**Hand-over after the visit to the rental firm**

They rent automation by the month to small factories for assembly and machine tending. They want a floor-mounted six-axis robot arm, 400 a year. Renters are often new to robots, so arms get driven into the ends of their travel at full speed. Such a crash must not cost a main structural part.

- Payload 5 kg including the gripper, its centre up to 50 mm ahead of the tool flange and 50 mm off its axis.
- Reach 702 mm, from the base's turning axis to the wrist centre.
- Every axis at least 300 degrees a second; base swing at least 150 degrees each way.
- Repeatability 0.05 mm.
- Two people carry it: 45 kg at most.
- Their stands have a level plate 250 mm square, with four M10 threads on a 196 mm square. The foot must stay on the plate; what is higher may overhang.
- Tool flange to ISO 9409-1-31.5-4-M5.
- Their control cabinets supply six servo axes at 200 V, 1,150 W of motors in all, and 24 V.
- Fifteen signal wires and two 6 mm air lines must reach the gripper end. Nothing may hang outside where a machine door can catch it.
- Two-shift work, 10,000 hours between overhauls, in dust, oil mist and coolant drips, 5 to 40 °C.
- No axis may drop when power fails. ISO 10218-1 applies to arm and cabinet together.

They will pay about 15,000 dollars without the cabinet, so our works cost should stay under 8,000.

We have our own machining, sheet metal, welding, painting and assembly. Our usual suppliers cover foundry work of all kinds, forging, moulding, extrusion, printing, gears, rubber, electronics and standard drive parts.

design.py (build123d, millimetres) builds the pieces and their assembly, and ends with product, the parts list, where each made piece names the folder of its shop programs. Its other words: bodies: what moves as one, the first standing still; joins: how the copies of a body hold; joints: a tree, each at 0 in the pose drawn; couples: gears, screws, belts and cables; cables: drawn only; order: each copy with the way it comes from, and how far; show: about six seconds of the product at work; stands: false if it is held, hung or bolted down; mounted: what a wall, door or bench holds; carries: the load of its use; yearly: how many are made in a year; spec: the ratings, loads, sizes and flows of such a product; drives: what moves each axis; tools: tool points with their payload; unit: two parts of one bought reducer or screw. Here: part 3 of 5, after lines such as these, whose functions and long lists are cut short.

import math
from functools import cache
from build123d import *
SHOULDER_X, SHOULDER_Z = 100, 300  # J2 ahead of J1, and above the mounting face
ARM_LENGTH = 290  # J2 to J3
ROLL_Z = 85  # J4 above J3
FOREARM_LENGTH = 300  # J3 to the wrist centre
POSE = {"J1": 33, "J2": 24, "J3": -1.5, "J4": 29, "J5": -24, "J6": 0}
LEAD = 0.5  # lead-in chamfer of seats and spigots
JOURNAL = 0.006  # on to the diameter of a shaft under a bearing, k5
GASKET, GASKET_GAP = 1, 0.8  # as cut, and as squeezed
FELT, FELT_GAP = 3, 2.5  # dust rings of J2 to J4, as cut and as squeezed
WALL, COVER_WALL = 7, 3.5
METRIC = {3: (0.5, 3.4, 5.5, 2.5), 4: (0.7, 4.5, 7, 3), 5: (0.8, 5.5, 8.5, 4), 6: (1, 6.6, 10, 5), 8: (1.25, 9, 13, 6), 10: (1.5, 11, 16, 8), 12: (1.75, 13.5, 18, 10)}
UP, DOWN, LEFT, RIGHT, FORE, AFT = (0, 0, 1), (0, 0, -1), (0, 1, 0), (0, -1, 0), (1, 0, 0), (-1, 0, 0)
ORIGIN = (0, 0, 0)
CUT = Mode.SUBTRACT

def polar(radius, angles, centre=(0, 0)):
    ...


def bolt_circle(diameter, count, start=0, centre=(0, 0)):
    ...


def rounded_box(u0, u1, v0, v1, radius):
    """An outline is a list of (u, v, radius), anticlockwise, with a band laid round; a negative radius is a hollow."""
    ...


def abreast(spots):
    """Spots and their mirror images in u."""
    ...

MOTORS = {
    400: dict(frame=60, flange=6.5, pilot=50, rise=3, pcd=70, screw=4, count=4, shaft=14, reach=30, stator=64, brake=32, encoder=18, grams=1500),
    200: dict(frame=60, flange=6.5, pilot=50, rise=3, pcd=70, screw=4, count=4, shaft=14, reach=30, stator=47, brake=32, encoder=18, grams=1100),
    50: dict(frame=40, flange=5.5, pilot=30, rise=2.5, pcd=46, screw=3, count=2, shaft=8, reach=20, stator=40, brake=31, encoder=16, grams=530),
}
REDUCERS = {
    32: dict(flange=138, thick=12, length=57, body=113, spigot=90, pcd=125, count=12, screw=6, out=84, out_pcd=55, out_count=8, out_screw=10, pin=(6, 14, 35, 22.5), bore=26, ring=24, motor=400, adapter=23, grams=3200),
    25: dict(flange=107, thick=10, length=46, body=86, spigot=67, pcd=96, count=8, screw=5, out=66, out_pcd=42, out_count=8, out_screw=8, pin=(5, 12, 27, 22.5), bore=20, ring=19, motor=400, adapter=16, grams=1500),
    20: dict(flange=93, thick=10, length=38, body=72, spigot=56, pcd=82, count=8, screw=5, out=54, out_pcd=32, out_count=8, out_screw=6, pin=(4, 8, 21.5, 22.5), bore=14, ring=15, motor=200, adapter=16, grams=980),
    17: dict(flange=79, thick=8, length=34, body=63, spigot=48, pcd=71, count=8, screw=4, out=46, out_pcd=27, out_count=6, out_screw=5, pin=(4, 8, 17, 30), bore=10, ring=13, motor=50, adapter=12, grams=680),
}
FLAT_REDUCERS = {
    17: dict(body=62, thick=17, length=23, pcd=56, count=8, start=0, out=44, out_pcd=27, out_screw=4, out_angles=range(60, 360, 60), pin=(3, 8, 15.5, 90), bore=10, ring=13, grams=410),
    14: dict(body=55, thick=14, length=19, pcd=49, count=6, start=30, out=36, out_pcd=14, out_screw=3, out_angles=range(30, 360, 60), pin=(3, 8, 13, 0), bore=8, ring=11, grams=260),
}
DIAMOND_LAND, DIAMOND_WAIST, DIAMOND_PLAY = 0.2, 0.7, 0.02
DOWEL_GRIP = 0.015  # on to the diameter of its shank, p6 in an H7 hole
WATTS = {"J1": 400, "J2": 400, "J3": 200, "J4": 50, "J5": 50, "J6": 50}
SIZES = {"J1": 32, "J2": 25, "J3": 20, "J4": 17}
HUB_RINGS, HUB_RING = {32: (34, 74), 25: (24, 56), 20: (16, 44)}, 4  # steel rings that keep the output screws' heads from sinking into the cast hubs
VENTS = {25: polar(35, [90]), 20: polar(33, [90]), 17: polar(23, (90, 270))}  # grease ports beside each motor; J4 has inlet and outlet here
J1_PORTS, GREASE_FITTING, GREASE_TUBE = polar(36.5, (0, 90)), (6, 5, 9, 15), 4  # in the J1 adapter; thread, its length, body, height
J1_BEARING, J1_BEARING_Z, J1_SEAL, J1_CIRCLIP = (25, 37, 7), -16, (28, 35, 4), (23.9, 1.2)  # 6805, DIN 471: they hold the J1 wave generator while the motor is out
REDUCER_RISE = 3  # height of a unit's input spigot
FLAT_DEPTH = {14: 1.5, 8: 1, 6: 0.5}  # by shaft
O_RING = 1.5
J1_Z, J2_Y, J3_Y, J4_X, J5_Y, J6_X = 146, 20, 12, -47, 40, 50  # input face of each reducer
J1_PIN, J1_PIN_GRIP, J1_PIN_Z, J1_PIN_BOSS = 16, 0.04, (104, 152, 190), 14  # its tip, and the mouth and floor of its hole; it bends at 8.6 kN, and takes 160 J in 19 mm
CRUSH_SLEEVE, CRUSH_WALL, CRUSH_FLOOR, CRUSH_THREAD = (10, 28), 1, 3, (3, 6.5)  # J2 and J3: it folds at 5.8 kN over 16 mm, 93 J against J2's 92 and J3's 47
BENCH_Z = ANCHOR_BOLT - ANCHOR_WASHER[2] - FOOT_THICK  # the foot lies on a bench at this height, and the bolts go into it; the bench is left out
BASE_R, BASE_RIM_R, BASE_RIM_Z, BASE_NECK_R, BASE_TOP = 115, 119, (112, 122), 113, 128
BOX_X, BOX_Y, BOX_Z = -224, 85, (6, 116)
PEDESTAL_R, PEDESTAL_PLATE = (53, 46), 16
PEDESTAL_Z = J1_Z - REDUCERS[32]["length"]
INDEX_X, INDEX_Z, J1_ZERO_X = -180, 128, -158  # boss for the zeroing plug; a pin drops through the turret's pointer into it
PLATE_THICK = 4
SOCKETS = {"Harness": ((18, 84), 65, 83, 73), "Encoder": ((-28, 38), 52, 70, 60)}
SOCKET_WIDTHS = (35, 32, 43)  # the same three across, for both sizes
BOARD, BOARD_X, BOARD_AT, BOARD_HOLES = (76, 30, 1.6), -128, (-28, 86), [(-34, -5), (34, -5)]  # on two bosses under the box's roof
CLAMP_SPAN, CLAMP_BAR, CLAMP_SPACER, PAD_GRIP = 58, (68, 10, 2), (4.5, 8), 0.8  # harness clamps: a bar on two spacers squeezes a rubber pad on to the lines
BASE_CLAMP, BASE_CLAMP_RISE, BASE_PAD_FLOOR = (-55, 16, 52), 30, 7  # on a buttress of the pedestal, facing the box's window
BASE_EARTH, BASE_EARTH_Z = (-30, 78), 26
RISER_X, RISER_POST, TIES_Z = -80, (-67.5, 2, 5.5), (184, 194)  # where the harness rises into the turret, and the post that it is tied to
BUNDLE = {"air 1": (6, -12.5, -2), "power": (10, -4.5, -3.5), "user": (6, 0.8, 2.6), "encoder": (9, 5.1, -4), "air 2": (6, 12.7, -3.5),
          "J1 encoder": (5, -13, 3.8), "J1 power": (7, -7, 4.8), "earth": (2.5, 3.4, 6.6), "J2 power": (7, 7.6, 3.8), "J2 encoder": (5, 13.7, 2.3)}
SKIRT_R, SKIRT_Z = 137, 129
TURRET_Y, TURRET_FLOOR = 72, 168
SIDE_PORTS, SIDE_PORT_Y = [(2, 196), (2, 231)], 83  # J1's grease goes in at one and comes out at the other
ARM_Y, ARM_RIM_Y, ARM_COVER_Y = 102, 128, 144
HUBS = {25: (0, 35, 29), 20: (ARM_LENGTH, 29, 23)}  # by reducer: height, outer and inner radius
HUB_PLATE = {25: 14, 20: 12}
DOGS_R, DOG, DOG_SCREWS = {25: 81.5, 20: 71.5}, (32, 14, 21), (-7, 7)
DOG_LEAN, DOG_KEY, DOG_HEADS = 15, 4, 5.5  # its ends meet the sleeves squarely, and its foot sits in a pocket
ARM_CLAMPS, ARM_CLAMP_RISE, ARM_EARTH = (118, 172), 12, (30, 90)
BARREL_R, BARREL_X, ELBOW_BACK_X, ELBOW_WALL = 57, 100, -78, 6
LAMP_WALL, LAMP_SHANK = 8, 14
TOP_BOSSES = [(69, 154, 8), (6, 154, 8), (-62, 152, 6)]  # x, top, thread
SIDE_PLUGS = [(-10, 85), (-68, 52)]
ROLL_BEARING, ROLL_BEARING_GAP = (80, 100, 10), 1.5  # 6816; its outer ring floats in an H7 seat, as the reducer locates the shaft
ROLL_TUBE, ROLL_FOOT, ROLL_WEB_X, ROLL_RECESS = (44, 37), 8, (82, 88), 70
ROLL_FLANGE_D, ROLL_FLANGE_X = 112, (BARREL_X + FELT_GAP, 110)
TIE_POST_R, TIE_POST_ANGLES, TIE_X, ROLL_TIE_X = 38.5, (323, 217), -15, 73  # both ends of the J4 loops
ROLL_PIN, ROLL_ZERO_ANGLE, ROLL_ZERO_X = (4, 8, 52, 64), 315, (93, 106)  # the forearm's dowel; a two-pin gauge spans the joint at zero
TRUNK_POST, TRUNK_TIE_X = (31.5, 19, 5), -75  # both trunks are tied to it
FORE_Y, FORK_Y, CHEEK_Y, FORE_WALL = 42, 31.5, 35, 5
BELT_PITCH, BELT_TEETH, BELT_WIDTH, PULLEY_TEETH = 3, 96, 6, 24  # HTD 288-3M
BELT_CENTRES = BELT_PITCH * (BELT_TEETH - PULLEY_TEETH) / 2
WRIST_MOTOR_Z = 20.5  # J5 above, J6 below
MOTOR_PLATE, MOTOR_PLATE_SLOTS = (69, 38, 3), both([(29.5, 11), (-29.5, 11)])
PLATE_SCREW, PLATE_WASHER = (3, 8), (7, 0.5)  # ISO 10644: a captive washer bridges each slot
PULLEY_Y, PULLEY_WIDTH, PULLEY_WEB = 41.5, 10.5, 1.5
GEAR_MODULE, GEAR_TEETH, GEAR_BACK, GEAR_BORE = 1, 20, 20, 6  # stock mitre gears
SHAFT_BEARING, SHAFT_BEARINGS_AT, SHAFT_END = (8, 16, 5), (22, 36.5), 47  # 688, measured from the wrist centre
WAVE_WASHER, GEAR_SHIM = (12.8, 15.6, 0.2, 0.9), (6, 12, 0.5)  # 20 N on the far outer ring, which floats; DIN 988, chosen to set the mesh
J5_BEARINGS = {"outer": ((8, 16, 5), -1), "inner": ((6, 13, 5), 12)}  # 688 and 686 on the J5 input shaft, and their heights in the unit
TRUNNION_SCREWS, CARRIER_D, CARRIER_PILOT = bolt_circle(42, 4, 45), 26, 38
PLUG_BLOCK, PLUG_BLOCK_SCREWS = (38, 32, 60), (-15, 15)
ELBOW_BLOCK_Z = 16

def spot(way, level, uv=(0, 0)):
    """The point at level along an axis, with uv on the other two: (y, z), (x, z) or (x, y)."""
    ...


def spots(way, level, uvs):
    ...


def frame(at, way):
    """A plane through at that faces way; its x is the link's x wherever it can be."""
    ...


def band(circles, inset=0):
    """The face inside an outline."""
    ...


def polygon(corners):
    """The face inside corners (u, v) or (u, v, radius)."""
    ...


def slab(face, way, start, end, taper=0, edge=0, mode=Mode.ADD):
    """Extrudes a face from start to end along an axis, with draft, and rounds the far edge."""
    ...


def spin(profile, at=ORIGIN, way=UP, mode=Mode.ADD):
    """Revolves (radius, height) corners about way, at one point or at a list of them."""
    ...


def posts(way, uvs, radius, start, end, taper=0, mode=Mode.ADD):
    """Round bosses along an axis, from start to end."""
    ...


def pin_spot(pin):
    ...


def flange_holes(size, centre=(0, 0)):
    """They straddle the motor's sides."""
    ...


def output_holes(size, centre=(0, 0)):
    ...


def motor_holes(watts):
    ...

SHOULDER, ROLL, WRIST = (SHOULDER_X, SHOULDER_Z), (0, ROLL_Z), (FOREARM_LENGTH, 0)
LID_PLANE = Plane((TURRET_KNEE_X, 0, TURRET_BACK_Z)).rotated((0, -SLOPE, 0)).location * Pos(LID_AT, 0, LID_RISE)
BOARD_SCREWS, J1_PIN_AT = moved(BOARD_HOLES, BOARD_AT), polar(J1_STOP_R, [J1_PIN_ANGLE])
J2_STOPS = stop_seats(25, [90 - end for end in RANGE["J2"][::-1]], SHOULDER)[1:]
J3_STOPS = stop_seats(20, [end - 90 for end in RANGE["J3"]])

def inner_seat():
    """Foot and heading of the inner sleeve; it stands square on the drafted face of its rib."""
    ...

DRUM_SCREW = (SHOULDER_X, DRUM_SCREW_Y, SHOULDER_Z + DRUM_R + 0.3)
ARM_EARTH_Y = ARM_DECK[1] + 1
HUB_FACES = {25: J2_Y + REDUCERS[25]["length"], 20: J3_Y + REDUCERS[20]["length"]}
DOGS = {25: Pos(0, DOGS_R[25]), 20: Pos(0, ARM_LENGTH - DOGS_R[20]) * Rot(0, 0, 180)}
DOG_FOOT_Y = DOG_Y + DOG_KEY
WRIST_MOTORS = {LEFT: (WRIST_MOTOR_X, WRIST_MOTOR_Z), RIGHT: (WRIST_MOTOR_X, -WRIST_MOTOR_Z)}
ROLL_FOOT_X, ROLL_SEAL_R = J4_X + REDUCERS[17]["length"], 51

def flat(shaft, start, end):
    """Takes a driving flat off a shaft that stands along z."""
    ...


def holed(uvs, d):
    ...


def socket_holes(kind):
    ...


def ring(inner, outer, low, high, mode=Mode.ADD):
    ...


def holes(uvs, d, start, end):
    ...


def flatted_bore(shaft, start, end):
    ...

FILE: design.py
def motor_section(m):
    """Square, with the corners hollowed for the screws."""
    with BuildSketch(mode=Mode.PRIVATE) as section:
        Rectangle(m["frame"], m["frame"])
        for u, v in bolt_circle(m["pcd"], 4, 45):
            with Locations((u + math.copysign(6, u), v + math.copysign(6, v))):
                RectangleRounded(14 + 2 * m["screw"], 14 + 2 * m["screw"], m["screw"] + 1, mode=CUT)
    return section.face()


def motor_levels(m):
    """Where stator, brake and encoder end, and the radii of magnets and bearings."""
    return -m["stator"], -m["stator"] - m["brake"], -m["stator"] - m["brake"] - m["encoder"], m["frame"] * 0.24, m["shaft"] + 1


def motor_plugs(watts):
    """The mouths of the power and encoder plugs, which look along -x."""
    m = MOTORS[watts]
    stator, brake, end = motor_levels(m)[:3]
    return [(-m["frame"] / 2 - 11, 0, stator + 12), (-m["frame"] / 2 - 7, 0, end + 12)] if watts > 50 else [(-m["frame"] / 2 - 3, 0, stator + 8), (-m["frame"] / 2, 0, end + 12.7)]


@cache
def make_motor_frame(watts):
    m = MOTORS[watts]
    half, (back, _, _, magnet, race) = m["frame"] / 2, motor_levels(m)
    with BuildPart() as frame_:
        slab(band(rounded_box(-half, half, -half, half, m["frame"] / 10)), UP, 0, -m["flange"])
        slab(motor_section(m), UP, -m["flange"], back)
        spin([(0, 0), (m["pilot"] / 2 - 0.01, 0), (m["pilot"] / 2 - 0.01, m["rise"] - 0.4), (m["pilot"] / 2 - 0.4, m["rise"]), (0, m["rise"])])
        spin([(0, 5), (race - 2, 5), (race - 2, -1), (race, -1), (race, -8), (half - 3, -8), (half - 3, back), (0, back)], mode=CUT)
        holes(motor_holes(watts), METRIC[m["screw"]][1], 1, -m["flange"] - 1)
        if watts > 50:
            slab(band(rounded_box(-half - 11, 1 - half, -7, 7, 2)), UP, back + 2, back + 22)
        else:
            slab(band(rounded_box(-half - 3, 1 - half, -5, 5, 1)), UP, back + 3, back + 13)
    return frame_.part


@cache
def make_motor_stator(watts):
    m = MOTORS[watts]
    outer, (back, _, _, magnet, _) = m["frame"] / 2 - 3, motor_levels(m)
    with BuildPart() as stator:
        spin([(magnet + 0.5, -14), (magnet + 2, -14), (magnet + 2, -9, 2), (outer - 2, -9, 2), (outer - 2, -14), (outer, -14), (outer, back + 6), (outer - 2, back + 6),
              (outer - 2, back + 1, 2), (magnet + 2, back + 1, 2), (magnet + 2, back + 6), (magnet + 0.5, back + 6)] if watts > 50 else
             [(magnet + 0.5, -9, 1.5), (outer - 1, -9, 1.5), (outer - 1, -13), (outer, -13), (outer, back + 5), (outer - 1, back + 5), (outer - 1, back + 1, 1.5), (magnet + 0.5, back + 1, 1.5)])
    return stator.part


@cache
def make_motor_brake(watts):
    m = MOTORS[watts]
    disc, (top, back, _, _, race) = m["frame"] / 2 - 6, motor_levels(m)
    with BuildPart() as brake:
        slab(motor_section(m), UP, top, back)
        spin([(0, top), (race, top), (race, top - 7), (race - 2, top - 7), (race - 2, back + 9), (disc, back + 9), (disc, back + 5), (race - 2, back + 5), (race - 2, back), (0, back)], mode=CUT)
    return brake.part


@cache
def make_motor_encoder(watts):
    m = MOTORS[watts]
    radius, (_, top, back, _, _) = m["frame"] / 2 - 3, motor_levels(m)
    with BuildPart() as cap:
        spin([(radius - 2, top), (radius, top), (radius, back, 2), (0, back), (0, back + 5), (radius - 2, back + 5)])
        if watts > 50:
            slab(band(rounded_box(-radius - 10, 1.5 - radius, -6, 6, 2)), UP, back + 1, top - 1)
        else:
            slab(band(rounded_box(-radius - 3, 1.5 - radius, -4, 4, 1)), UP, back + 8, top - 0.2)
    return cap.part


END_SCREW = {14: 5, 8: 3}  # by shaft


@cache
def make_motor_rotor(watts):
    """Shaft, magnets, brake disc and code disc."""
    m = MOTORS[watts]
    shaft, disc, (stator, brake, _, magnet, _) = m["shaft"] / 2, m["frame"] / 2 - 6.5, motor_levels(m)
    with BuildPart() as rotor:
        spin([(0, m["reach"]), (shaft - 0.4, m["reach"]), (shaft, m["reach"] - 0.4), (shaft, -7), (shaft + 1, -7), (shaft + 1, -14), (magnet, -14), (magnet, stator + 6), (shaft + 1, stator + 6),
              (shaft + 1, stator - 1), (shaft, stator - 1), (shaft, brake + 8.8), (disc, brake + 8.8), (disc, brake + 5.2), (shaft - 1, brake + 5.2), (shaft - 1, brake - 7), (disc - 2, brake - 7),
              (disc - 2, brake - 8.5), (0, brake - 8.5)])
        flat(m["shaft"], m["reach"] * 0.42 if watts > 50 else 6.5, m["reach"] + 1)
        holes([(0, 0)], END_SCREW[m["shaft"]], m["reach"] + 1, m["reach"] - 2.4 * END_SCREW[m["shaft"]])
    return rotor.part


@cache
def make_motor_bearing(watts):
    """Sealed; drawn as one ring."""
    m = MOTORS[watts]
    with BuildPart() as bearing:
        ring(m["shaft"] / 2 + 0.02, m["shaft"] + 1, 0, 6)
        chamfer(bearing.edges().filter_by(GeomType.CIRCLE), 0.3)
    return bearing.part


def raceway(r):
    """Radius, height and half diagonal of the square groove that the crossed rollers run in."""
    return r["out"] / 2, r["length"] - r["ring"] * 0.58 - 2 * ("thick" in r and "flange" not in r), r["ring"] * 0.2 if "flange" in r else 2


def cut_raceway(r):
    radius, z, half = raceway(r)
    spin([(radius - half, z), (radius, z - half), (radius + half, z), (radius, z + half)], mode=CUT)


def cut_o_ring_groove(bore, face, way):
    ring(bore / 2 - 0.1, bore / 2 + O_RING + 0.35, face, face - way * O_RING * 0.8, CUT)


def o_ring_bores(size):
    return REDUCERS[size]["spigot"] + 4, REDUCERS[size]["bore"] + 4


def tooth_radius(size):
    return size * 2.54 / 2  # the fine teeth are drawn as smooth faces


@cache
def make_reducer_housing(size):
    """Circular spline, flange and the output bearing's outer ring; z = 0 on the input face, the output above."""
    r = REDUCERS[size]
    teeth, top, floor, spigot = tooth_radius(size), r["length"] - 2, r["length"] - r["ring"], r["spigot"] / 2 - 0.01
    with BuildPart() as housing:
        spin([(teeth, -REDUCER_RISE), (spigot - 0.4, -REDUCER_RISE), (spigot, 0.4 - REDUCER_RISE), (spigot, 0), (r["flange"] / 2, 0), (r["flange"] / 2, r["thick"]), (r["body"] / 2 - 0.01, r["thick"]),
              (r["body"] / 2 - 0.01, top - LEAD), (r["body"] / 2 - LEAD, top), (r["out"] / 2 + 0.05, top), (r["out"] / 2 + 0.05, floor - 1), (teeth + 1, floor - 1), (teeth + 1, r["thick"] - 1), (teeth, r["thick"] - 1)])
        cut_raceway(r)
        cut_o_ring_groove(o_ring_bores(size)[0], 0, -1)
        holes(flange_holes(size), METRIC[r["screw"]][1], -1, r["thick"] + 1)
    return housing.part


def flexspline(r, teeth, rim):
    floor, outer = r["length"] - r["ring"], r["out"] / 2
    spin([(teeth - 1, rim), (teeth - 0.1, rim), (teeth - 0.1, floor - 2), (teeth - 1.6, floor - 0.5), (teeth * 0.6, floor - 0.5), (teeth * 0.6, floor), (outer, floor), (outer, r["length"] - 0.3), (outer - 0.3, r["length"]),
          (r["bore"] / 2 + 0.3, r["length"]), (r["bore"] / 2, r["length"] - 0.3), (r["bore"] / 2, floor - 1.3), (teeth - 2, floor - 1.3), (teeth - 1, floor - 2.3)])
    cut_raceway(r)
    holes([pin_spot(r["pin"])], r["pin"][0] + 0.01, r["length"] + 1, r["length"] - r["pin"][1] / 2 - 1)


def output_depth(r):
    return r["out_screw"] * 1.3 + 3


@cache
def make_reducer_output(size):
    """Flexspline cup and output flange, which is the bearing's inner ring."""
    r = REDUCERS[size]
    with BuildPart() as output:
        flexspline(r, tooth_radius(size), -1)
        cut_o_ring_groove(o_ring_bores(size)[1], r["length"], 1)
        holes(output_holes(size), r["out_screw"], r["length"] + 1, r["length"] - output_depth(r))
    return output.part


def crossed_rollers(r):
    radius, z, half = raceway(r)
    side = half * math.sqrt(2) - 0.06
    with BuildPart() as rollers:
        ring(radius - 0.4, radius + 0.4, z - 0.4, z + 0.4)  # cage
        with Locations(*[Rot(0, 0, 22.5 * k) * Pos(radius, 0, z) * Rot(0, 45 if k % 2 else -45, 0) for k in range(16)]):
            Cylinder(side / 2, side - 0.15)
    return rollers.part


@cache
def make_reducer_rollers(size):
    return crossed_rollers(REDUCERS[size])


def wave_web(size):
    """The motor's shaft seats on this web of the wave generator: its lower and upper face."""
    r = REDUCERS[size]
    end = MOTORS[r["motor"]]["reach"] - r["adapter"]
    return end, end + (3 if size > 17 else 2.5)


def cam_disc(hub, teeth, low, high):
    """Cam and thin bearing; its ellipse of a few tenths isn't drawn."""
    race = teeth * 0.84
    spin([(hub, low + 1), (race - 2, low + 1), (race - 2, low), (race - 0.8, low), (race, low + 1), (race + 0.8, low), (teeth - 1.05, low), (teeth - 1.05, high), (race + 0.8, high), (race, high - 1),
          (race - 0.8, high), (race - 2, high), (race - 2, high - 1), (hub, high - 1)])


@cache
def make_wave_generator(size):
    r = REDUCERS[size]
    shaft, (end, top) = MOTORS[r["motor"]]["shaft"], wave_web(size)
    with BuildPart() as wave:
        spin([(0, 0.2 - REDUCER_RISE), (shaft * 0.85, 0.2 - REDUCER_RISE), (shaft * 0.85, top), (0, top)])
        cam_disc(shaft * 0.8, tooth_radius(size), -0.5, r["thick"] - 1)
        flatted_bore(shaft, -REDUCER_RISE - 1, end)
        holes([(0, 0)], METRIC[END_SCREW[shaft]][1], 0, top + 1)
    return wave.part


@cache
def make_j1_wave_generator():
    """Its long hub runs in the adapter's bearing and seal."""
    r, (groove, clip), journal, hub = REDUCERS[32], J1_CIRCLIP, (J1_BEARING[0] + JOURNAL) / 2, J1_SEAL[0] / 2
    m, low, shoulder, (end, top) = MOTORS[r["motor"]], J1_BEARING_Z - 3.3, J1_BEARING_Z + J1_BEARING[2], wave_web(32)
    with BuildPart() as wave:
        spin([(0, low), (journal - LEAD, low), (journal, low + LEAD), (journal, J1_BEARING_Z - clip - 0.1), (groove / 2, J1_BEARING_Z - clip - 0.1), (groove / 2, J1_BEARING_Z), (journal, J1_BEARING_Z),
              (journal, shoulder), (hub - LEAD, shoulder), (hub, shoulder + 1), (hub, top), (0, top)])
        cam_disc(hub - 1, tooth_radius(32), -0.5, r["thick"] - 1)
        flatted_bore(m["shaft"], low - 1, end)
        holes([(0, 0)], m["shaft"] + 0.01, low - 1, -9)
        holes([(0, 0)], METRIC[END_SCREW[m["shaft"]]][1], 0, top + 1)
    return wave.part


J5_STEP = 2  # the screw heads sit below the cap


@cache
def make_flat_housing(size):
    """A flat wrist unit; size 17 is closed by a cap with the outer bearing of its input shaft."""
    r = FLAT_REDUCERS[size]
    teeth, floor, outer = tooth_radius(size), r["length"] - r["ring"], r["body"] / 2 - 0.01
    mouth = [(teeth, 3), (11, 3), (11, 4), (8, 4), (8, -1), (11, -1), (11, 0), (24.5, 0), (24.5, J5_STEP), (outer, J5_STEP)] if size == 17 else [(teeth, 1.7), (CARRIER_PILOT / 2, 1.7), (CARRIER_PILOT / 2, 0), (outer, 0)]
    with BuildPart() as housing:
        spin([*mouth, (outer, r["thick"] - LEAD), (outer - LEAD, r["thick"]), (r["out"] / 2 + 0.05, r["thick"]), (r["out"] / 2 + 0.05, floor - 1), (teeth, floor - 1)])
        cut_raceway(r)
        holes(bolt_circle(r["pcd"], r["count"], r["start"]), METRIC[3][1], -1, r["thick"] + 1)
    return housing.part


def flat_output_holes(size):
    return polar(FLAT_REDUCERS[size]["out_pcd"] / 2, FLAT_REDUCERS[size]["out_angles"])


@cache
def make_flat_output(size):
    r = FLAT_REDUCERS[size]
    with BuildPart() as output:
        flexspline(r, tooth_radius(size), 3.3 if size == 17 else 2)
        holes(flat_output_holes(size), r["out_screw"], r["length"] + 1, r["length"] - output_depth(r))
        if size == 17:
            (_, outside, width), z = J5_BEARINGS["inner"]
            holes([(0, 0)], outside, 5, z + width)
    return output.part


@cache
def make_flat_rollers(size):
    return crossed_rollers(FLAT_REDUCERS[size])


PULLEY_SEAT = 6  # depth of the driven pulleys' bores


@cache
def make_j5_input():
    end = J5_Y - PULLEY_Y - PULLEY_SEAT
    with BuildPart() as shaft:
        spin([(0, end), (3.6, end), (4, end + 0.4), (4, J5_Y - PULLEY_Y), (5.2, J5_Y - PULLEY_Y), (5.2, -1), (4, -1), (4, 4), (5.2, 4), (5.2, 8), (4, 8), (4, 12), (3, 12), (3, 17), (0, 17)])
        cam_disc(4.5, tooth_radius(17), 3.4, 7.4)
        flat(8, end - 1, J5_Y - PULLEY_Y)
        holes([(0, 0)], 3, end - 1, end + 7)
    return shaft.part


J6_WEB_X = PULLEY_Y + PULLEY_SEAT + PULLEY_WEB


@cache
def make_j6_wave_generator():
    """Its long hub clamps the inner rings of the gear shaft's bearings and their spacer."""
    start = PULLEY_Y - J6_X
    with BuildPart() as wave:
        spin([(0, start), (5.2, start), (5.2, start + 1), (6.5, start + 1), (6.5, 5), (0, 5)])
        cam_disc(6, tooth_radius(14), 2.1, 5.5)
        flatted_bore(8, start + 0.3, start + PULLEY_SEAT)
        holes([(0, 0)], 8.01, start - 1, start + 0.3)
        holes([(0, 0)], METRIC[3][1], start, 7)
        holes([(0, 0)], 6.5, J6_WEB_X - J6_X, 7)
    return wave.part


MOTOR_PULLEY_SEAT = CHEEK_Y + MOTORS[50]["reach"] - PULLEY_Y
PITCH_R = PULLEY_TEETH * BELT_PITCH / (2 * math.pi)


@cache
def make_pulley(seat):
    """HTD 3M, flanged, with a flatted blind bore and a web for the end screw."""
    tips, top = PITCH_R - 0.38, max(PULLEY_WIDTH, seat + PULLEY_WEB)
    with BuildPart() as pulley:
        with BuildSketch(Plane.XY.offset(2)):
            Circle(tips)
            with PolarLocations(tips - 0.3, PULLEY_TEETH):
                SlotOverall(2.3, 2.1, mode=CUT)
        extrude(amount=PULLEY_WIDTH - 3)
        spin([(0, 0), (5.2, 0), (5.2, 1), (tips + 2, 1), (tips + 2, 2), (0, 2)])
        ring(0, tips + 2, PULLEY_WIDTH - 1, PULLEY_WIDTH)
        if top > PULLEY_WIDTH:
            ring(0, 7, PULLEY_WIDTH, top)
        flatted_bore(8, 0.3, seat)
        holes([(0, 0)], 8.01, -1, 0.3)
        holes([(0, 0)], METRIC[3][1], 0, top + 1)
        holes([(0, 0)], 6.5, seat + PULLEY_WEB, top + 1)
    return pulley.part


@cache
def make_belt():
    half = [(0.35, 1.5), (0.65, 1.3), (0.85, 0.9), (1, 0.38)]  # along the belt, and under the pitch line

    def point(s, depth):
        side, s = divmod(s % (BELT_PITCH * BELT_TEETH), BELT_PITCH * BELT_TEETH / 2)
        turn = max(s - BELT_CENTRES, 0) / PITCH_R
        u, v = min(s, BELT_CENTRES) + (PITCH_R - depth) * math.sin(turn), (PITCH_R - depth) * math.cos(turn)
        return (BELT_CENTRES - u, -v) if side else (u, v)

    with BuildPart() as belt:
        with BuildSketch():
            with Locations((BELT_CENTRES / 2, 0)):
                SlotCenterToCenter(BELT_CENTRES, 2 * PITCH_R + 1.6)
            Polygon(*[point(k * BELT_PITCH + u, depth) for k in range(BELT_TEETH) for u, depth in [(-u, d) for u, d in half[::-1]] + half][::-1], align=None, mode=CUT)
        extrude(amount=BELT_WIDTH)
    return belt.part


GEAR_SCREW_Z = GEAR_BACK - 3.5


@cache
def make_mitre_gear():
    """Straight teeth, 20 degrees; the apex is the origin."""
    lean, pitch = math.sqrt(0.5), GEAR_MODULE * GEAR_TEETH / 2
    cone, angle = pitch / lean, math.radians(20)
    inner = 1 - 5 * GEAR_MODULE / cone
    involute = lambda a: math.tan(a) - a
    half = lambda rho: (math.pi * GEAR_MODULE / 2 - 0.12) / (2 * cone) + involute(angle) - involute(math.acos(min(cone * math.cos(angle) / rho, 1)))
    heel = lambda rho, a: Vector(pitch + (rho * math.cos(a) - cone) * lean, rho * math.sin(a), pitch - (rho * math.cos(a) - cone) * lean)
    radii = [cone + GEAR_MODULE * k for k in (-1.6, -0.8, -0.35, 0.1, 0.55, 1)]
    outline = [heel(rho, half(rho)) for rho in radii] + [heel(rho, -half(rho)) for rho in radii[::-1]]
    root = heel(cone - 1.25 * GEAR_MODULE, 0)
    with BuildPart() as gear:
        spin([(0, root.Z * inner - 0.1), (root.X * inner - 0.08, root.Z * inner - 0.1), (root.X + 0.08, root.Z + 0.1), (8, root.Z + 1.3), (8, GEAR_BACK), (0, GEAR_BACK)])
        tooth = Solid.make_loft([Wire.make_polygon([p * scale_ for p in outline]) for scale_ in (inner, 1)], ruled=True)
        add([tooth.rotate(Axis.Z, 360 * k / GEAR_TEETH) for k in range(GEAR_TEETH)])
        holes([(0, 0)], GEAR_BORE, 0, GEAR_BACK + 1)
        posts(FORE, [(0, GEAR_SCREW_Z)], 1.5, 0, 9, mode=CUT)
    return gear.part


@cache
def make_bearing_ring(sizes, outer):
    """One ring of a sealed ball bearing; the row of balls is drawn as a rib on the inner ring that runs in the outer's groove."""
    bore, outside, width = sizes
    split_, rib = bore / 2 + (outside - bore) / 2 * 0.33 + 0.03 * outer, (outside - bore) / 8
    with BuildPart() as race:
        spin([(split_, 0), (split_, width / 2 - rib), (split_ + rib, width / 2), (split_, width / 2 + rib), (split_, width), (sizes[outer] / 2, width), (sizes[outer] / 2, 0)])
        chamfer(race.edges().filter_by(GeomType.CIRCLE).group_by(SortBy.RADIUS)[-outer], 0.3)
    return race.part


@cache
def make_lip_seal(bore, outside, width):
    """Its rim is 0.2 over the seat, and its lip 0.4 under the shaft."""
    inner, outer = bore / 2 - 0.2, outside / 2 + 0.1
    with BuildPart() as seal:
        spin([(inner + 0.6, 0), (outer, 0), (outer, width), (outer - 1, width), (outer - 1, 1), (inner + 1.4, 1), (inner + 1.2, width - 0.5), (inner + 0.4, width - 0.5), (inner, width - 1.3)])
    return seal.part


@cache
def make_v_ring():
    """Drawn as stretched on to the base's neck; its lip reaches into the skirt, which bends it back."""
    seat, high = BASE_NECK_R, SKIRT_Z - BASE_RIM_Z[1] + 0.8
    with BuildPart() as seal:
        spin([(seat - 0.3, 0), (seat + 5, 0), (seat + 5, 4), (seat + 2.5, 4.5), (seat + 6.5, high - 1), (seat + 6.5, high), (seat + 5, high), (seat, 5.5), (seat - 0.3, 5.5)])
    return seal.part


@cache
def make_o_ring(bore):
    with BuildPart() as o_ring:
        Torus((bore + O_RING) / 2, O_RING / 2)
    return o_ring.part


@cache
def make_sleeve(bore, outside, height):
    with BuildPart() as sleeve:
        ring(bore / 2, outside / 2, 0, height)
    return sleeve.part


@cache
def make_wave_washer():
    """Three waves, at their working height."""
    bore, outside, thick, high = WAVE_WASHER
    rise = (high - thick) / 2
    edges = [Edge.make_spline([(*polar(d / 2, [a])[0], rise + rise * math.cos(math.radians(3 * a))) for a in range(0, 360, 10)], periodic=True) for d in (bore, outside)]
    with BuildPart() as washer:
        extrude(Face.make_surface_from_curves(*edges), amount=thick, dir=UP)
    return washer.part


@cache
def make_circlip():
    """DIN 471, as fitted."""
    inner, thick = J1_CIRCLIP[0] / 2, J1_CIRCLIP[1]
    lugs = abreast([(4.1, -inner - 1.8)])
    with BuildPart() as clip:
        with BuildSketch():
            with Locations((0, 0.6)):
                Circle(inner + 2.4)
            with Locations(*lugs):
                Circle(2.2)
            Circle(inner, mode=CUT)
            Rectangle(4.2, 2 * inner, align=(Align.CENTER, Align.MAX), mode=CUT)
            holed(lugs, 2)
        extrude(amount=thick)
    return clip.part


@cache
def make_dowel(d, length):
    """A diamond locating pin. The head is the lower half, with its two lands on y; the round shank is pressed in."""
    land, waist, radius = DIAMOND_LAND * d / 2, DIAMOND_WAIST * d / 2, (d - DIAMOND_PLAY) / 2
    with BuildPart() as pin:
        ring(0, (d + DOWEL_GRIP) / 2, 0, length)
        chamfer(pin.edges().filter_by(GeomType.CIRCLE), d / 10)
        with BuildSketch():
            Circle(d)
            with BuildSketch(mode=CUT):
                Circle(radius)
                add(polygon([(land, -radius), (waist, 0), (land, radius), (-land, radius), (-waist, 0), (-land, -radius)]), mode=Mode.INTERSECT)
        extrude(amount=length / 2, mode=CUT)
    return pin.part


@cache
def make_grease_fitting():
    """Round push-in fitting, screwed in by a key through its bore."""
    thread_, length, body, high = GREASE_FITTING
    with BuildPart() as fitting:
        spin([(1.2, -length), (thread_ / 2, -length), (thread_ / 2, 0), (body / 2, 0), (body / 2, high - 2), (3, high - 2), (3, high - 1), (body / 2, high - 1), (body / 2, high), (GREASE_TUBE / 2, high), (GREASE_TUBE / 2, 3), (1.2, 3)])
        hexagon(2.5, -1, 4, CUT)
    return fitting.part


@cache
def make_toothed_washer():
    """DIN 6798 A, M4."""
    with BuildPart() as washer:
        ring(2.15, 4, 0, 0.5)
        holes(bolt_circle(8, 11), 1.2, -1, 1)
    return washer.part


USER_ANGLES, USER_SLOTS = (331, 323, 315), (14, 0, -14)  # a tube, the user cable and the other tube, at the tie post and in the roll shaft
USER_R, USER_SLOT_R, LEADS_R, LEADS_SLOT_R, LEADS_HALF = 45.6, 25.6, 48, 28.2, 2.75
TRUNKS_AT = {"power": (41.5, 18), "encoder": (38, 26.8)}  # at their post in the elbow
TIE_LOOPS = {  # what each tie goes round
    "Riser tie": [*[(RISER_X + above, -across_, d / 2) for d, across_, above in map(BUNDLE.get, ("J1 encoder", "air 1", "power", "encoder", "air 2", "J2 encoder"))], RISER_POST],
    "Trunk tie": [(*TRUNKS_AT["encoder"], BUNDLE["encoder"][0] / 2), TRUNK_POST, (*TRUNKS_AT["power"], BUNDLE["power"][0] / 2)],
    "User line tie": [*[(*at, 3.1) for at in polar(USER_R, USER_ANGLES[1::-1])], (*polar(TIE_POST_R, TIE_POST_ANGLES)[0], 4), (*polar(USER_R, USER_ANGLES)[2], 3.1)],
    "Wrist lead tie": [(*polar(LEADS_R, TIE_POST_ANGLES)[1], 6.4), (*polar(TIE_POST_R, TIE_POST_ANGLES)[1], 4)],
    "Roll tie": [*[(*at, 3.1) for at in polar(USER_SLOT_R, USER_SLOTS[1::-1])], (0, 0, ROLL_TUBE[0] / 2), (-LEADS_SLOT_R, 0, 6.4), (0, 0, ROLL_TUBE[0] / 2), (*polar(USER_SLOT_R, USER_SLOTS)[2], 3.1)],
}


@cache
def make_cable_tie(name):
    """Drawn closed, with its tail cut off."""
    loop = TIE_LOOPS[name]
    u, v, radius = loop[0]
    head = Vector(u, v) + (Vector(u, v) - band(loop).center()).normalized() * (radius + 2.4)
    with BuildPart() as tie:
        slab(band(loop, -1.2), UP, 0, 4.8)
        posts(UP, [(head.X, head.Y)], 2.8, -0.6, 5.4)
        slab(band(loop), UP, -1, 6, mode=CUT)
    return tie.part


def hexagon(flats, low, high, mode=Mode.ADD):
    slab(polygon(bolt_circle(flats / math.cos(math.pi / 6), 6)), UP, low, high, mode=mode)


@cache
def make_cap_screw(size, length):
    """ISO 4762."""
    head, key, tip = METRIC[size][2] / 2, METRIC[size][3], min(0.12 * size, 0.6)
    with BuildPart() as screw:
        spin([(0, -length), (size / 2 - tip, -length), (size / 2, tip - length), (size / 2, 0), (head, 0), (head, 0.9 * size), (head - 0.1 * size, size), (0, size)])
        hexagon(key, 0.45 * size, size + 1, CUT)
    return screw.part


@cache
def make_washer_screw(size, length):
    """ISO 10644: a cap screw with a captive plain washer, which stands on z = 0."""
    outside, thick = PLATE_WASHER
    with BuildPart() as screw:
        add(Pos(0, 0, thick) * make_cap_screw(size, length))
        ring(0, outside / 2, 0, thick)
    return screw.part


@cache
def make_button_screw(length):
    """ISO 7380, M4."""
    with BuildPart() as screw:
        spin([(0, -length), (1.55, -length), (2, 0.5 - length), (2, 0), (3.8, 0), (3.8, 0.35), (3.1, 1.5, 2), (1.55, 2.2), (0, 2.2)])
        hexagon(2.5, 0.9, 3, CUT)
    return screw.part


@cache
def make_set_screw(size, length):
    """ISO 4026."""
    tip = 0.12 * size
    with BuildPart() as screw:
        spin([(0, -length), (size / 2 - tip, -length), (size / 2, tip - length), (size / 2, 0), (0, 0)])
        hexagon(size / 2, -0.4 * length, 1, CUT)
    return screw.part


@cache
def make_panel_nut(thread):
    with BuildPart() as nut:
        hexagon(thread + 3, 0, 3)
        holes([(0, 0)], thread, -1, 4)
    return nut.part


@cache
def make_user_socket():
    """Round, with a knurled collar; the panel lies below z = 0."""
    with BuildPart() as socket:
        spin([(9.5, -12), (11, -12), (11, 0), (17, 0, 1), (17, 8, 1.5), (12, 8), (12, 11), (9.5, 11)])
        holes(bolt_circle(35, 18), 2.4, 1.5, 9)
    return socket.part


@cache
def make_socket_insert():
    with BuildPart() as insert:
        ring(0, 9.5, -12, 10)
        holes([(0, 0), *bolt_circle(6.5, 5), *bolt_circle(13.5, 11)], 1.6, 11, 4)
    return insert.part


@cache
def make_air_union():
    """Bulkhead union for 6 mm tube at both ends."""
    with BuildPart() as union:
        hexagon(15, 0, 3)
        spin([(0, -12), (6, -12), (6, 8), (5, 9), (0, 9)])
        spin([(0, -13), (3, -13), (3, -4), (2, -4), (2, 1), (3, 1), (3, 10), (0, 10)], mode=CUT)
    return union.part


@cache
def make_air_plug():
    with BuildPart() as plug:
        spin([(0, 1), (3, 1), (3, 9), (7, 9), (7, 12, 1), (3, 13), (3, 17, 1), (0, 17)])
    return plug.part


LATCH_PEG, SOCKET_FLANGE, SOCKET_HIGH = (12, 34), 4, 24  # where the socket's levers spring over the hood's pegs


@cache
def make_harness_socket(kind):
    """Rectangular bulkhead housing with its insert and locking levers."""
    (_, cutout, screws, body), (narrow, _, wide) = SOCKETS[kind], SOCKET_WIDTHS
    with BuildPart() as socket:
        slab(band(rounded_box(-screws / 2 - 5, screws / 2 + 5, -wide / 2, wide / 2, 5)), UP, 0, SOCKET_FLANGE)
        slab(band(rounded_box(-body / 2, body / 2, -wide / 2, wide / 2, 5)), UP, SOCKET_FLANGE, SOCKET_HIGH)
        slab(band(rounded_box(0.5 - cutout / 2, cutout / 2 - 0.5, 0.5 - narrow / 2, narrow / 2 - 0.5, 2)), UP, 0, -10)
        for side in (1, -1):
            slab(band([(0, 13, 5), (*LATCH_PEG, 4)]), LEFT, side * wide / 2, side * (wide / 2 + 1.2))
        posts(LEFT, [LATCH_PEG], 2.05, -wide, wide, mode=CUT)
        holes(socket_holes(kind), METRIC[4][1], -1, SOCKET_FLANGE + 1)
    return socket.part


@cache
def make_harness_hood(kind):
    body, half = SOCKETS[kind][3], SOCKET_WIDTHS[2] / 2
    with BuildPart() as hood:
        slab(band(rounded_box(-body / 2, body / 2, 0.1 - half, half - 0.1, 5)), UP, SOCKET_HIGH, 62, taper=3, edge=2)
        posts(LEFT, [LATCH_PEG], 2, -half - 0.4, half + 0.4)
        spin([(8, 62), (13, 62), (13, 80, 3), (8, 80)])
        hexagon(29, 66, 75)
        holes([(0, 0)], 16, 63, 82)
    return hood.part


@cache
def make_plug_block():
    """A carrier with the keyed plugs at which the trunks branch to J3 to J6."""
    length, width, high = PLUG_BLOCK
    with BuildPart() as block:
        slab(band(rounded_box(-length / 2, length / 2, -width / 2, width / 2, 2)), UP, 0, 3)
        slab(band(rounded_box(-11.5, 11.5, -width / 2, width / 2, 1)), UP, 3, high)
        holes([(u, 0) for u in PLUG_BLOCK_SCREWS], METRIC[3][1], -1, 4)
    return block.part


@cache
def make_lamp():
    with BuildPart() as lamp:
        spin([(0, -LAMP_SHANK), (5, -LAMP_SHANK), (5, 0), (9.8, 0), (9.8, 4), (9, 4), (9, 13, 8), (0, 13)])
    return lamp.part


@cache
def make_zeroing_plug():
    with BuildPart() as plug:
        hexagon(10, 0, 4)
        ring(0, 3, -7, 0)
    return plug.part


@cache
def make_earth_tag():
    with BuildPart() as tag:
        slab(band([(0, 0, 4), (0, 11, 2.5)]), UP, 0, 1)
        posts(LEFT, [(0, 2.2)], 2.2, 7, 13)
        holes([(0, 0)], 4.3, -1, 2)
    return tag.part


# ---- Where each link stands
BASE = Pos(0, 0, BENCH_Z) * Rot(0, 0, -POSE["J1"])
TURRET = BASE * Rot(0, 0, POSE["J1"])
ARM = TURRET * Pos(SHOULDER_X, 0, SHOULDER_Z) * Rot(0, POSE["J2"], 0)
ELBOW = ARM * Pos(0, 0, ARM_LENGTH) * Rot(0, POSE["J3"], 0)
FOREARM = ELBOW * Pos(0, 0, ROLL_Z) * Rot(POSE["J4"], 0, 0)
HAND = FOREARM * Pos(FOREARM_LENGTH, 0, 0) * Rot(0, POSE["J5"], 0)
FLANGE = HAND * Rot(POSE["J6"], 0, 0)
LINKS = {"base": BASE, "turret": TURRET, "upper arm": ARM, "elbow": ELBOW, "forearm": FOREARM, "wrist": HAND, "flange": FLANGE}
FLIP = Rot(180, 0, 0)
COPIES, JOINS = {}, []  # each piece's copies as (body, place); what is pressed, stuck, latched or tied together


def on(link, at=ORIGIN, way=UP, turn=0):
    return link * frame(at, way).location * Rot(0, 0, turn)


def each(link, points, way):
    return [on(link, at, way) for at in points]


def pattern(place, uvs, level=0, flip=False):
    return [place * Pos(u, v, level) * (FLIP if flip else Location()) for u, v in uvs]


def point(place, at=ORIGIN):
    return [round(c, 4) for c in (place * Pos(*at)).position]


def heading(place, way=UP):
    return [round(c, 6) for c in (place * Pos(*way)).position - place.position]


def places(name):
    return [place for _, place in COPIES[name]]


def copies(name, body, *where):
    """Notes new copies of a piece on a body, and gives their names."""
    known = COPIES.setdefault(name, [])
    known += [(body, place) for place in where]
    return [f"{name}-{k + 1}" for k in range(len(known) - len(where), len(known))]


def put(names, place, way=UP, travel=30):
    return {"put": names, "from": heading(place, way), "travel": travel}


def fit(name, body, place, way=UP, travel=30):
    """One copy, which comes in along way."""
    return put(copies(name, body, place), place, way, travel)


def press(name, body, place, into, way=UP, travel=30):
    step = fit(name, body, place, way, travel)
    JOINS.append([step["put"][0], into, "press"])
    return step


def screws(size, length, body, where, travel=0):
    return put(copies(f"Cap screw M{size}x{length}", body, *where), where[0], UP, travel or length + 5)


def group(name, steps, place, way, travel):
    """Built aside, then brought in as one."""
    return [{"group": name, "steps": steps}, put([f"@{name}"], place, way, travel)]


def last(name):
    return f"{name}-{len(COPIES[name])}"


def bearing(name, place, housing, shaft, way=UP, seat=None, journal=None):
    """Both rings; seat and journal are the copies that they are pressed into and on to."""
    rings = copies(f"{name} outer ring", housing, place) + copies(f"{name} inner ring", shaft, place)
    JOINS.extend([ring_, mate, "press"] for ring_, mate in zip(rings, (seat, journal)) if mate)
    return put(rings, place, way, 20)


def dowel(pin, body, face, link, way=DOWN, flip=False):
    """Half in the link and half in the flange that meets it at face. It is pressed in with the line through its lands square to the radius."""
    place = face * Rot(0, 0, pin[3]) * Pos(pin[2], 0) * (FLIP if flip else Location()) * Pos(0, 0, -pin[1] / 2)
    return press("Dowel {}x{}".format(*pin), body, place, link, way, pin[1] + 4)


MOTOR_OF, GEARING_OF = {}, {}  # by axis: stator and rotor; wave generator and flexspline

def motor(axis, body, place, turn=0):
    """A servo motor, and the screws that hold its flange."""
    watts = WATTS[axis]
    m, name = MOTORS[watts], f"{watts} W motor"
    stator, rotor = copies(f"{name} stator", body, place), copies(f"{name} rotor", f"{axis} rotor", place * Rot(0, 0, turn))
    MOTOR_OF[axis] = stator + rotor
    parts = [c for part in ("frame", "brake", "encoder") for c in copies(f"{name} {part}", body, place)]
    parts += copies(f"{name} bearing", body, place * Pos(0, 0, -7), place * Pos(0, 0, -m["stator"] - 7))
    length = 12 if watts > 50 else 10
    return [put(parts + stator + rotor, place, DOWN, m["reach"] + 10), screws(m["screw"], length, body, pattern(place, motor_holes(watts), -m["flange"], True))]


MOTOR_PLACES = {}


OUTPUTS = {"J1": on(BASE, (0, 0, J1_Z), DOWN), "J2": on(ARM, (0, J2_Y, 0), LEFT), "J3": on(ARM, (0, J3_Y, ARM_LENGTH), LEFT), "J4": on(FOREARM, (J4_X, 0, 0), FORE),
           "J5": on(HAND, (0, J5_Y, 0), RIGHT), "J6": on(FLANGE, (J6_X, 0, 0), FORE)}  # each reducer's place as the link on its output sees it
UNITS = {**{axis: REDUCERS[size] for axis, size in SIZES.items()}, "J5": FLAT_REDUCERS[17], "J6": FLAT_REDUCERS[14]}


def output_dowel(axis, body, link, way=DOWN):
    return dowel(UNITS[axis]["pin"], body, OUTPUTS[axis] * Pos(0, 0, UNITS[axis]["length"]), link, way)


def output_screws(axis, name, body, plate, length):
    """Through the ring and the hub's plate into the output flange."""
    seat = OUTPUTS[axis] * Pos(0, 0, UNITS[axis]["length"] + plate)
    return [fit(name, body, seat, UP, 90), screws(UNITS[axis]["out_screw"], length, body, pattern(seat, output_holes(SIZES[axis]), HUB_RING))]


def reducer(axis, body, driven, place, wave_place):
    size, name, output = SIZES[axis], f"{axis} reducer", OUTPUTS[axis]
    GEARING_OF[axis] = copies(f"{name} wave generator", f"{axis} rotor", wave_place) + copies(f"{name} output", driven, output)
    return [fit(f"O-ring {o_ring_bores(size)[0]}", body, place * Pos(0, 0, 0.4 * O_RING)),
            put(copies(f"{name} housing", body, place) + copies(f"{name} rollers", body, place) + GEARING_OF[axis], place, UP, 40),
            fit(f"O-ring {o_ring_bores(size)[1]}", driven, output * Pos(0, 0, UNITS[axis]["length"] - 0.4 * O_RING))]


def j1_drive(place):
    """The end screw clamps the wave generator to the motor's shaft. It is undone through the pedestal's plug, and the motor then comes out through the lid."""
    face = MOTOR_PLACES["J1"] = place * Pos(0, 0, -UNITS["J1"]["adapter"])
    steps = [fit("Turret adapter", "turret", place), bearing("J1 input bearing", place * Pos(0, 0, J1_BEARING_Z), "turret", "J1 rotor", DOWN, journal="J1 reducer wave generator-1"),
             press("J1 input seal", "turret", place * Pos(0, 0, -REDUCER_RISE - 0.3 - J1_SEAL[2]), "Turret adapter-1"), *reducer("J1", "turret", "base", place, place)]
    steps.append({"put": copies("Circlip", "J1 rotor", place * Pos(0, 0, J1_BEARING_Z - J1_CIRCLIP[1])), "in_place": "opened"})
    return [*steps, put(copies("Grease fitting", "turret", *pattern(face, J1_PORTS, 0, True)), face, DOWN, 10), *motor("J1", "turret", face),
            screws(END_SCREW[MOTORS[WATTS["J1"]]["shaft"]], 12, "J1 rotor", [place * Pos(0, 0, wave_web(32)[1])])]


def drive(axis, adapter, body, driven, place, turn):
    """Adapter, motor and reducer of J2, J3 or J4. The J3 and J4 motors come out with adapter and wave generator, by the flange's screws."""
    size, turned_ = SIZES[axis], place * Rot(0, 0, turn)
    m, face = MOTORS[UNITS[axis]["motor"]], turned_ * Pos(0, 0, -UNITS[axis]["adapter"])
    MOTOR_PLACES[axis] = face
    return [fit(adapter, body, turned_), press(f"Motor seal {m['shaft']}", body, face * Pos(0, 0, m["rise"] + 0.5), last(adapter), DOWN),
            put(copies("Vent plug", body, *pattern(face, VENTS[size], 0, True)), face, DOWN, 10), *motor(axis, body, face), *reducer(axis, body, driven, place, turned_),
            screws(END_SCREW[m["shaft"]], 12 if size > 17 else 8, f"{axis} rotor", [turned_ * Pos(0, 0, wave_web(size)[1])])]


def crush_sleeves(body, link, seats):
    return [step for foot, way, _ in seats for step in (fit("Crush sleeve", body, on(link, foot, way), UP, 10), screws(CRUSH_THREAD[0], 8, body, [on(link, foot, way) * Pos(0, 0, CRUSH_FLOOR)], 40))]


def clamp(body, place, pad, rise):
    """Spacers, and the bar with its pad stuck on; gives the steps, and the places of the two screws."""
    ends = [(-CLAMP_SPAN / 2, 0), (CLAMP_SPAN / 2, 0)]
    steps = [put(copies(f"Clamp spacer {rise}", body, *pattern(place, ends)), place), put(copies(pad, body, place * Pos(0, CLAMP_BAR[1] / 2, 0) * Rot(90, 0, 0)), place),
             fit("Clamp bar", body, place * Pos(0, 0, rise))]
    JOINS.append([last(pad), last("Clamp bar"), "glue"])
    return steps, pattern(place, ends, rise + CLAMP_BAR[2])


EARTH_TAGS = []


def earth_bond(body, place, length, travel=30):
    """A tag between two toothed washers, on a screw of its own."""
    EARTH_TAGS.append(place * Pos(0, 0, 0.5))
    return [fit("Toothed washer", body, place), fit("Earth tag", body, EARTH_TAGS[-1], UP, travel), fit("Toothed washer", body, place * Pos(0, 0, 1.5)), screws(4, length, body, [place * Pos(0, 0, 2)])]


def dust_ring_on(name, seat, body, link, way, face, centre=(0, 0), travel=80):
    """The felt is stuck to its seat, and lies in the middle of the gap that it is squeezed to."""
    JOINS.append([f"{name}-1", f"{seat}-1", "glue"])
    return fit(name, body, on(link, spot(way, face + sum(way) * (FELT_GAP - FELT) / 2, centre), way), UP, travel)


def gasket_on(name, body, link, way, face, centre=(0, 0)):
    """The gasket lies in the middle of the gap that it is squeezed to; its outline is laid out as its cover's."""
    upright = RIGHT if way[1] else FORE
    middle = face + sum(way) * GASKET_GAP / 2
    return put(copies(name, body, on(link, spot(way, middle - sum(upright) * GASKET / 2, centre), upright)), link, way)


def user_ports(body, link, way, face, thick, socket, unions):
    """The user's socket and both air unions, each with its nut behind the panel."""
    back, steps = tuple(-c for c in way), []
    place = on(link, spot(way, face, socket), way)
    steps.append(put(copies("User socket", body, place) + copies("Socket insert", body, place), place))
    JOINS.append([last("Socket insert"), last("User socket"), "press"])  # it comes fixed in its shell
    steps.append(fit("Socket nut", body, on(link, spot(way, face - sum(way) * thick, socket), back)))
    for at in unions:
        place = on(link, spot(way, face, at), way)
        steps += [fit("Air union", body, place), fit("Union nut", body, on(link, spot(way, face - sum(way) * thick, at), back)), press("Air plug", body, place, last("Air union"))]
    return steps


# ---- The pieces in their order of assembly. Cap screws are of class 12.9, in zinc flake or blackened; those in drives and stops, set screws and plugs go in with thread locker.
J1_DRIVE, J2_DRIVE = on(TURRET, (0, 0, J1_Z), DOWN), on(TURRET, spot(LEFT, J2_Y, SHOULDER), LEFT)
J3_DRIVE, J4_DRIVE = on(ELBOW, (0, J3_Y, 0), LEFT), on(ELBOW, spot(FORE, J4_X, ROLL), FORE)
J5_DRIVE, J6_DRIVE = on(FOREARM, spot(LEFT, J5_Y, WRIST), RIGHT), on(HAND, (J6_X, 0, 0), FORE)
BELT_ANGLE = math.degrees(math.asin(WRIST_MOTOR_Z / BELT_CENTRES))
GEAR_PHASE = 180 / GEAR_TEETH - BELT_ANGLE - POSE["J5"]  # a gap of the second gear faces a tooth of the first
PLATE_X = BOX_X - GASKET_GAP - PLATE_THICK
LID = TURRET * LID_PLANE
BATTERY = on(BASE, spot(AFT, BOARD_X, BOARD_AT), AFT, 180)
SIDE_FITTINGS = each(TURRET, spots(LEFT, WALL - TURRET_Y, SIDE_PORTS), LEFT)
ELBOW_BLOCK = on(ELBOW, (ELBOW_BACK_X, 0, ELBOW_BLOCK_Z), AFT)


def tie(name, body, place, round_):
    step = {"put": copies(name, body, place), "in_place": "tied"}
    JOINS.append([last(name), round_, "tie"])
    return step


def base_steps():
    return [fit("Base", "base", BASE), output_dowel("J1", "base", "Base-1"), *earth_bond("base", on(BASE, (*BASE_EARTH, BASE_EARTH_Z), UP, 90), 8, BASE_TOP),
            fit("J1 V-ring", "base", on(BASE, (0, 0, BASE_RIM_Z[1]))), fit("Zeroing plug", "base", on(BASE, (INDEX_X, 0, INDEX_Z))),
            fit("Large grease plug", "base", on(BASE, (0, 0, PEDESTAL_Z - PEDESTAL_PLATE), DOWN))]


def turret_steps():
    """The harness is laid in the turret and tied first. Its loop is laid round the pedestal as the turret is lowered, and is then clamped through the box's window."""
    steps = [fit("Turret", "turret", TURRET), press("Stop pin", "turret", TURRET * Pos(*J1_PIN_AT[0], J1_PIN_Z[0]), "Turret-1", DOWN, 70),
             {"put": copies("Grease fitting", "turret", *SIDE_FITTINGS), "path": [heading(TURRET, (0, 55, 0)), [0, 0, 180]]},
             *[tie("Riser tie", "turret", TURRET * Pos(0, 0, z), "Turret-1") for z in TIES_Z]]
    for axis, place, unit in (("J1", J1_DRIVE, j1_drive(J1_DRIVE)), ("J2", J2_DRIVE, drive("J2", "Large adapter", "turret", "upper arm", J2_DRIVE, -45))):
        steps += [*group(f"{axis} drive", unit, place, UP, 230), screws(UNITS[axis]["screw"], 30, "turret", pattern(place, flange_holes(SIZES[axis]), UNITS[axis]["thick"]))]
    steps += crush_sleeves("turret", TURRET, J2_STOPS)
    steps += [put(copies("Small blanking plug", "turret", *each(TURRET, spots(RIGHT, -SIDE_PORT_Y, SIDE_PORTS), RIGHT)), TURRET, RIGHT, 12), fit("Button screw M4x6", "turret", on(TURRET, DRUM_SCREW))]
    pieces, seats = clamp("base", on(BASE, BASE_CLAMP, AFT, 90), "Base pad", BASE_CLAMP_RISE)
    return [*group("turret", steps, TURRET, UP, 80), *output_screws("J1", "Pedestal ring", "base", PEDESTAL_PLATE, 35), *pieces, screws(4, 40, "base", seats)]


def arm_steps():
    steps = [put(copies("Upper arm", "upper arm", ARM), ARM)]
    for axis, name, (size, (z, _, _)) in zip(("J2", "J3"), ("Shoulder dust ring", "Elbow dust ring"), HUBS.items()):
        dog = on(ARM, (0, DOG_FOOT_Y, 0), RIGHT) * DOGS[size]
        steps += [dust_ring_on(name, "Upper arm", "upper arm", ARM, RIGHT, ARM_Y, (0, z)), output_dowel(axis, "upper arm", "Upper arm-1"),
                  fit("Large grease plug" if size == 25 else "Grease plug", "upper arm", on(ARM, (0, HUB_FACES[size] + HUB_PLATE[size], z), LEFT)),
                  fit("Stop dog", "upper arm", dog), screws(5, 25, "upper arm", pattern(dog, [(x, 0) for x in DOG_SCREWS], DOG[2] - DOG_HEADS))]
    steps += crush_sleeves("upper arm", ARM, [inner_seat()]) + earth_bond("upper arm", on(ARM, spot(LEFT, ARM_EARTH_Y, ARM_EARTH), LEFT), 8)
    return [*group("upper arm", steps, ARM, LEFT, 60), *output_screws("J2", "Shoulder ring", "upper arm", HUB_PLATE[25], 30)]


def elbow_steps():
    steps = [fit("Elbow housing", "elbow", ELBOW)]
    steps += group("J3 drive", drive("J3", "Elbow adapter", "elbow", "upper arm", J3_DRIVE, 45), J3_DRIVE, DOWN, 150)
    steps.append(screws(5, 35, "elbow", pattern(J3_DRIVE, flange_holes(20), -REDUCERS[20]["adapter"], True)))
    steps += group("J4 drive", drive("J4", "Roll adapter", "elbow", "forearm", J4_DRIVE, 90), J4_DRIVE, DOWN, 80)
    steps.append(screws(4, 30, "elbow", pattern(J4_DRIVE, flange_holes(17), -REDUCERS[17]["adapter"], True)))
    shaft = [fit("Roll shaft", "forearm", FOREARM), dust_ring_on("Roll dust ring", "Roll shaft", "forearm", FOREARM, AFT, ROLL_FLANGE_X[0], travel=130), output_dowel("J4", "forearm", "Roll shaft-1"),
             bearing("Roll bearing", on(ELBOW, spot(FORE, BARREL_X - ROLL_BEARING[2], ROLL), FORE), "elbow", "forearm", DOWN, journal="Roll shaft-1"),
             dowel(ROLL_PIN, "forearm", on(FOREARM, (ROLL_FLANGE_X[1], 0, 0), FORE), "Roll shaft-1", flip=True)]
    steps += group("roll shaft", shaft, FOREARM, FORE, 130)
    steps.append(screws(5, 16, "forearm", each(FOREARM, spots(FORE, ROLL_FOOT_X + ROLL_FOOT, output_holes(17)), FORE)))
    steps += crush_sleeves("elbow", ELBOW, J3_STOPS)
    steps += [fit("Large blanking plug" if size == 8 else "Small blanking plug", "elbow", on(ELBOW, (x, 0, top))) for x, top, size in TOP_BOSSES]
    steps.append(put(copies("Vent plug", "elbow", *each(ELBOW, spots(LEFT, BARREL_R - 0.8, SIDE_PLUGS), LEFT)), ELBOW, LEFT, 10))
    steps += [fit("Plug block", "elbow", ELBOW_BLOCK), screws(3, 12, "elbow", pattern(ELBOW_BLOCK, [(u, 0) for u in PLUG_BLOCK_SCREWS], 3), PLUG_BLOCK[2] + 20)]
    return [*group("elbow", steps, ARM, RIGHT, 70), *output_screws("J3", "Elbow ring", "upper arm", HUB_PLATE[20], 25)]


def cartridge(holder, place, body, *more):
    """A mitre gear on its shaft, in two bearings; the gear's apex is the wrist centre. The wrist is packed with the reducers' grease."""
    (near, far), shaft = SHAFT_BEARINGS_AT, f"Gear shaft-{len(COPIES.get('Gear shaft', [])) + 1}"
    spindle = [fit("Gear shaft", body, place), bearing("Gear bearing", place * Pos(0, 0, near), "wrist", body, UP, f"{holder}-1", shaft), fit("Bearing spacer", body, place * Pos(0, 0, near + SHAFT_BEARING[2]))]
    steps = [fit(holder, "wrist", HAND), *more, *group(f"{holder.lower()} spindle", spindle, place, DOWN, 40), fit("Wave washer", "wrist", place * Pos(0, 0, far - WAVE_WASHER[3])),
             bearing("Gear bearing", place * Pos(0, 0, far), "wrist", body, UP, journal=shaft), fit("Gear shim", body, place * Pos(0, 0, GEAR_BACK), DOWN, 20), fit("Mitre gear", body, place, DOWN, 20),
             fit("Gear set screw", body, on(place, (GEAR_BORE / 2 - FLAT_DEPTH[GEAR_BORE] + 5, 0, GEAR_SCREW_Z), FORE), UP, 8)]
    return group(holder.lower(), steps, place, UP, 60)


def flat_unit(axis, body, driven, place, wave, wave_place):
    name = f"{axis} reducer"
    GEARING_OF[axis] = copies(f"{name} {wave}", f"{axis} input", wave_place) + copies(f"{name} output", driven, OUTPUTS[axis])
    return copies(f"{name} housing", body, place) + copies(f"{name} rollers", body, place) + GEARING_OF[axis]


def belt_drive(axis, way, driven):
    """A wrist motor on its sliding plate, both pulleys and the belt."""
    side, at = way[1], WRIST_MOTORS[way]
    face = MOTOR_PLACES[axis] = on(FOREARM, spot(way, side * CHEEK_Y, at), way)
    first, second = (on(FOREARM, spot(way, side * PULLEY_Y, uv), way, BELT_ANGLE) for uv in (at, WRIST))
    steps = [fit("Motor plate", "forearm", face), *motor(axis, "forearm", face, BELT_ANGLE), fit("Motor pulley", f"{axis} rotor", first),
             screws(3, 6, f"{axis} rotor", [first * Pos(0, 0, MOTOR_PULLEY_SEAT + PULLEY_WEB)])]
    return [*group(f"{axis} motor", steps, face, UP, 110), put(copies("Motor plate screw", "forearm", *pattern(face, MOTOR_PLATE_SLOTS, MOTOR_PLATE[2])), face, UP, PLATE_SCREW[1] + 5),
            fit("Wrist pulley", driven, second), screws(3, 6, driven, [second * Pos(0, 0, PULLEY_SEAT + PULLEY_WEB)]),
            {"put": copies("Timing belt", "forearm", first * Pos(0, 0, (PULLEY_WIDTH + 1 - BELT_WIDTH) / 2)), "in_place": "wound"}]  # it goes on with the wrist pulley while the plate is slack
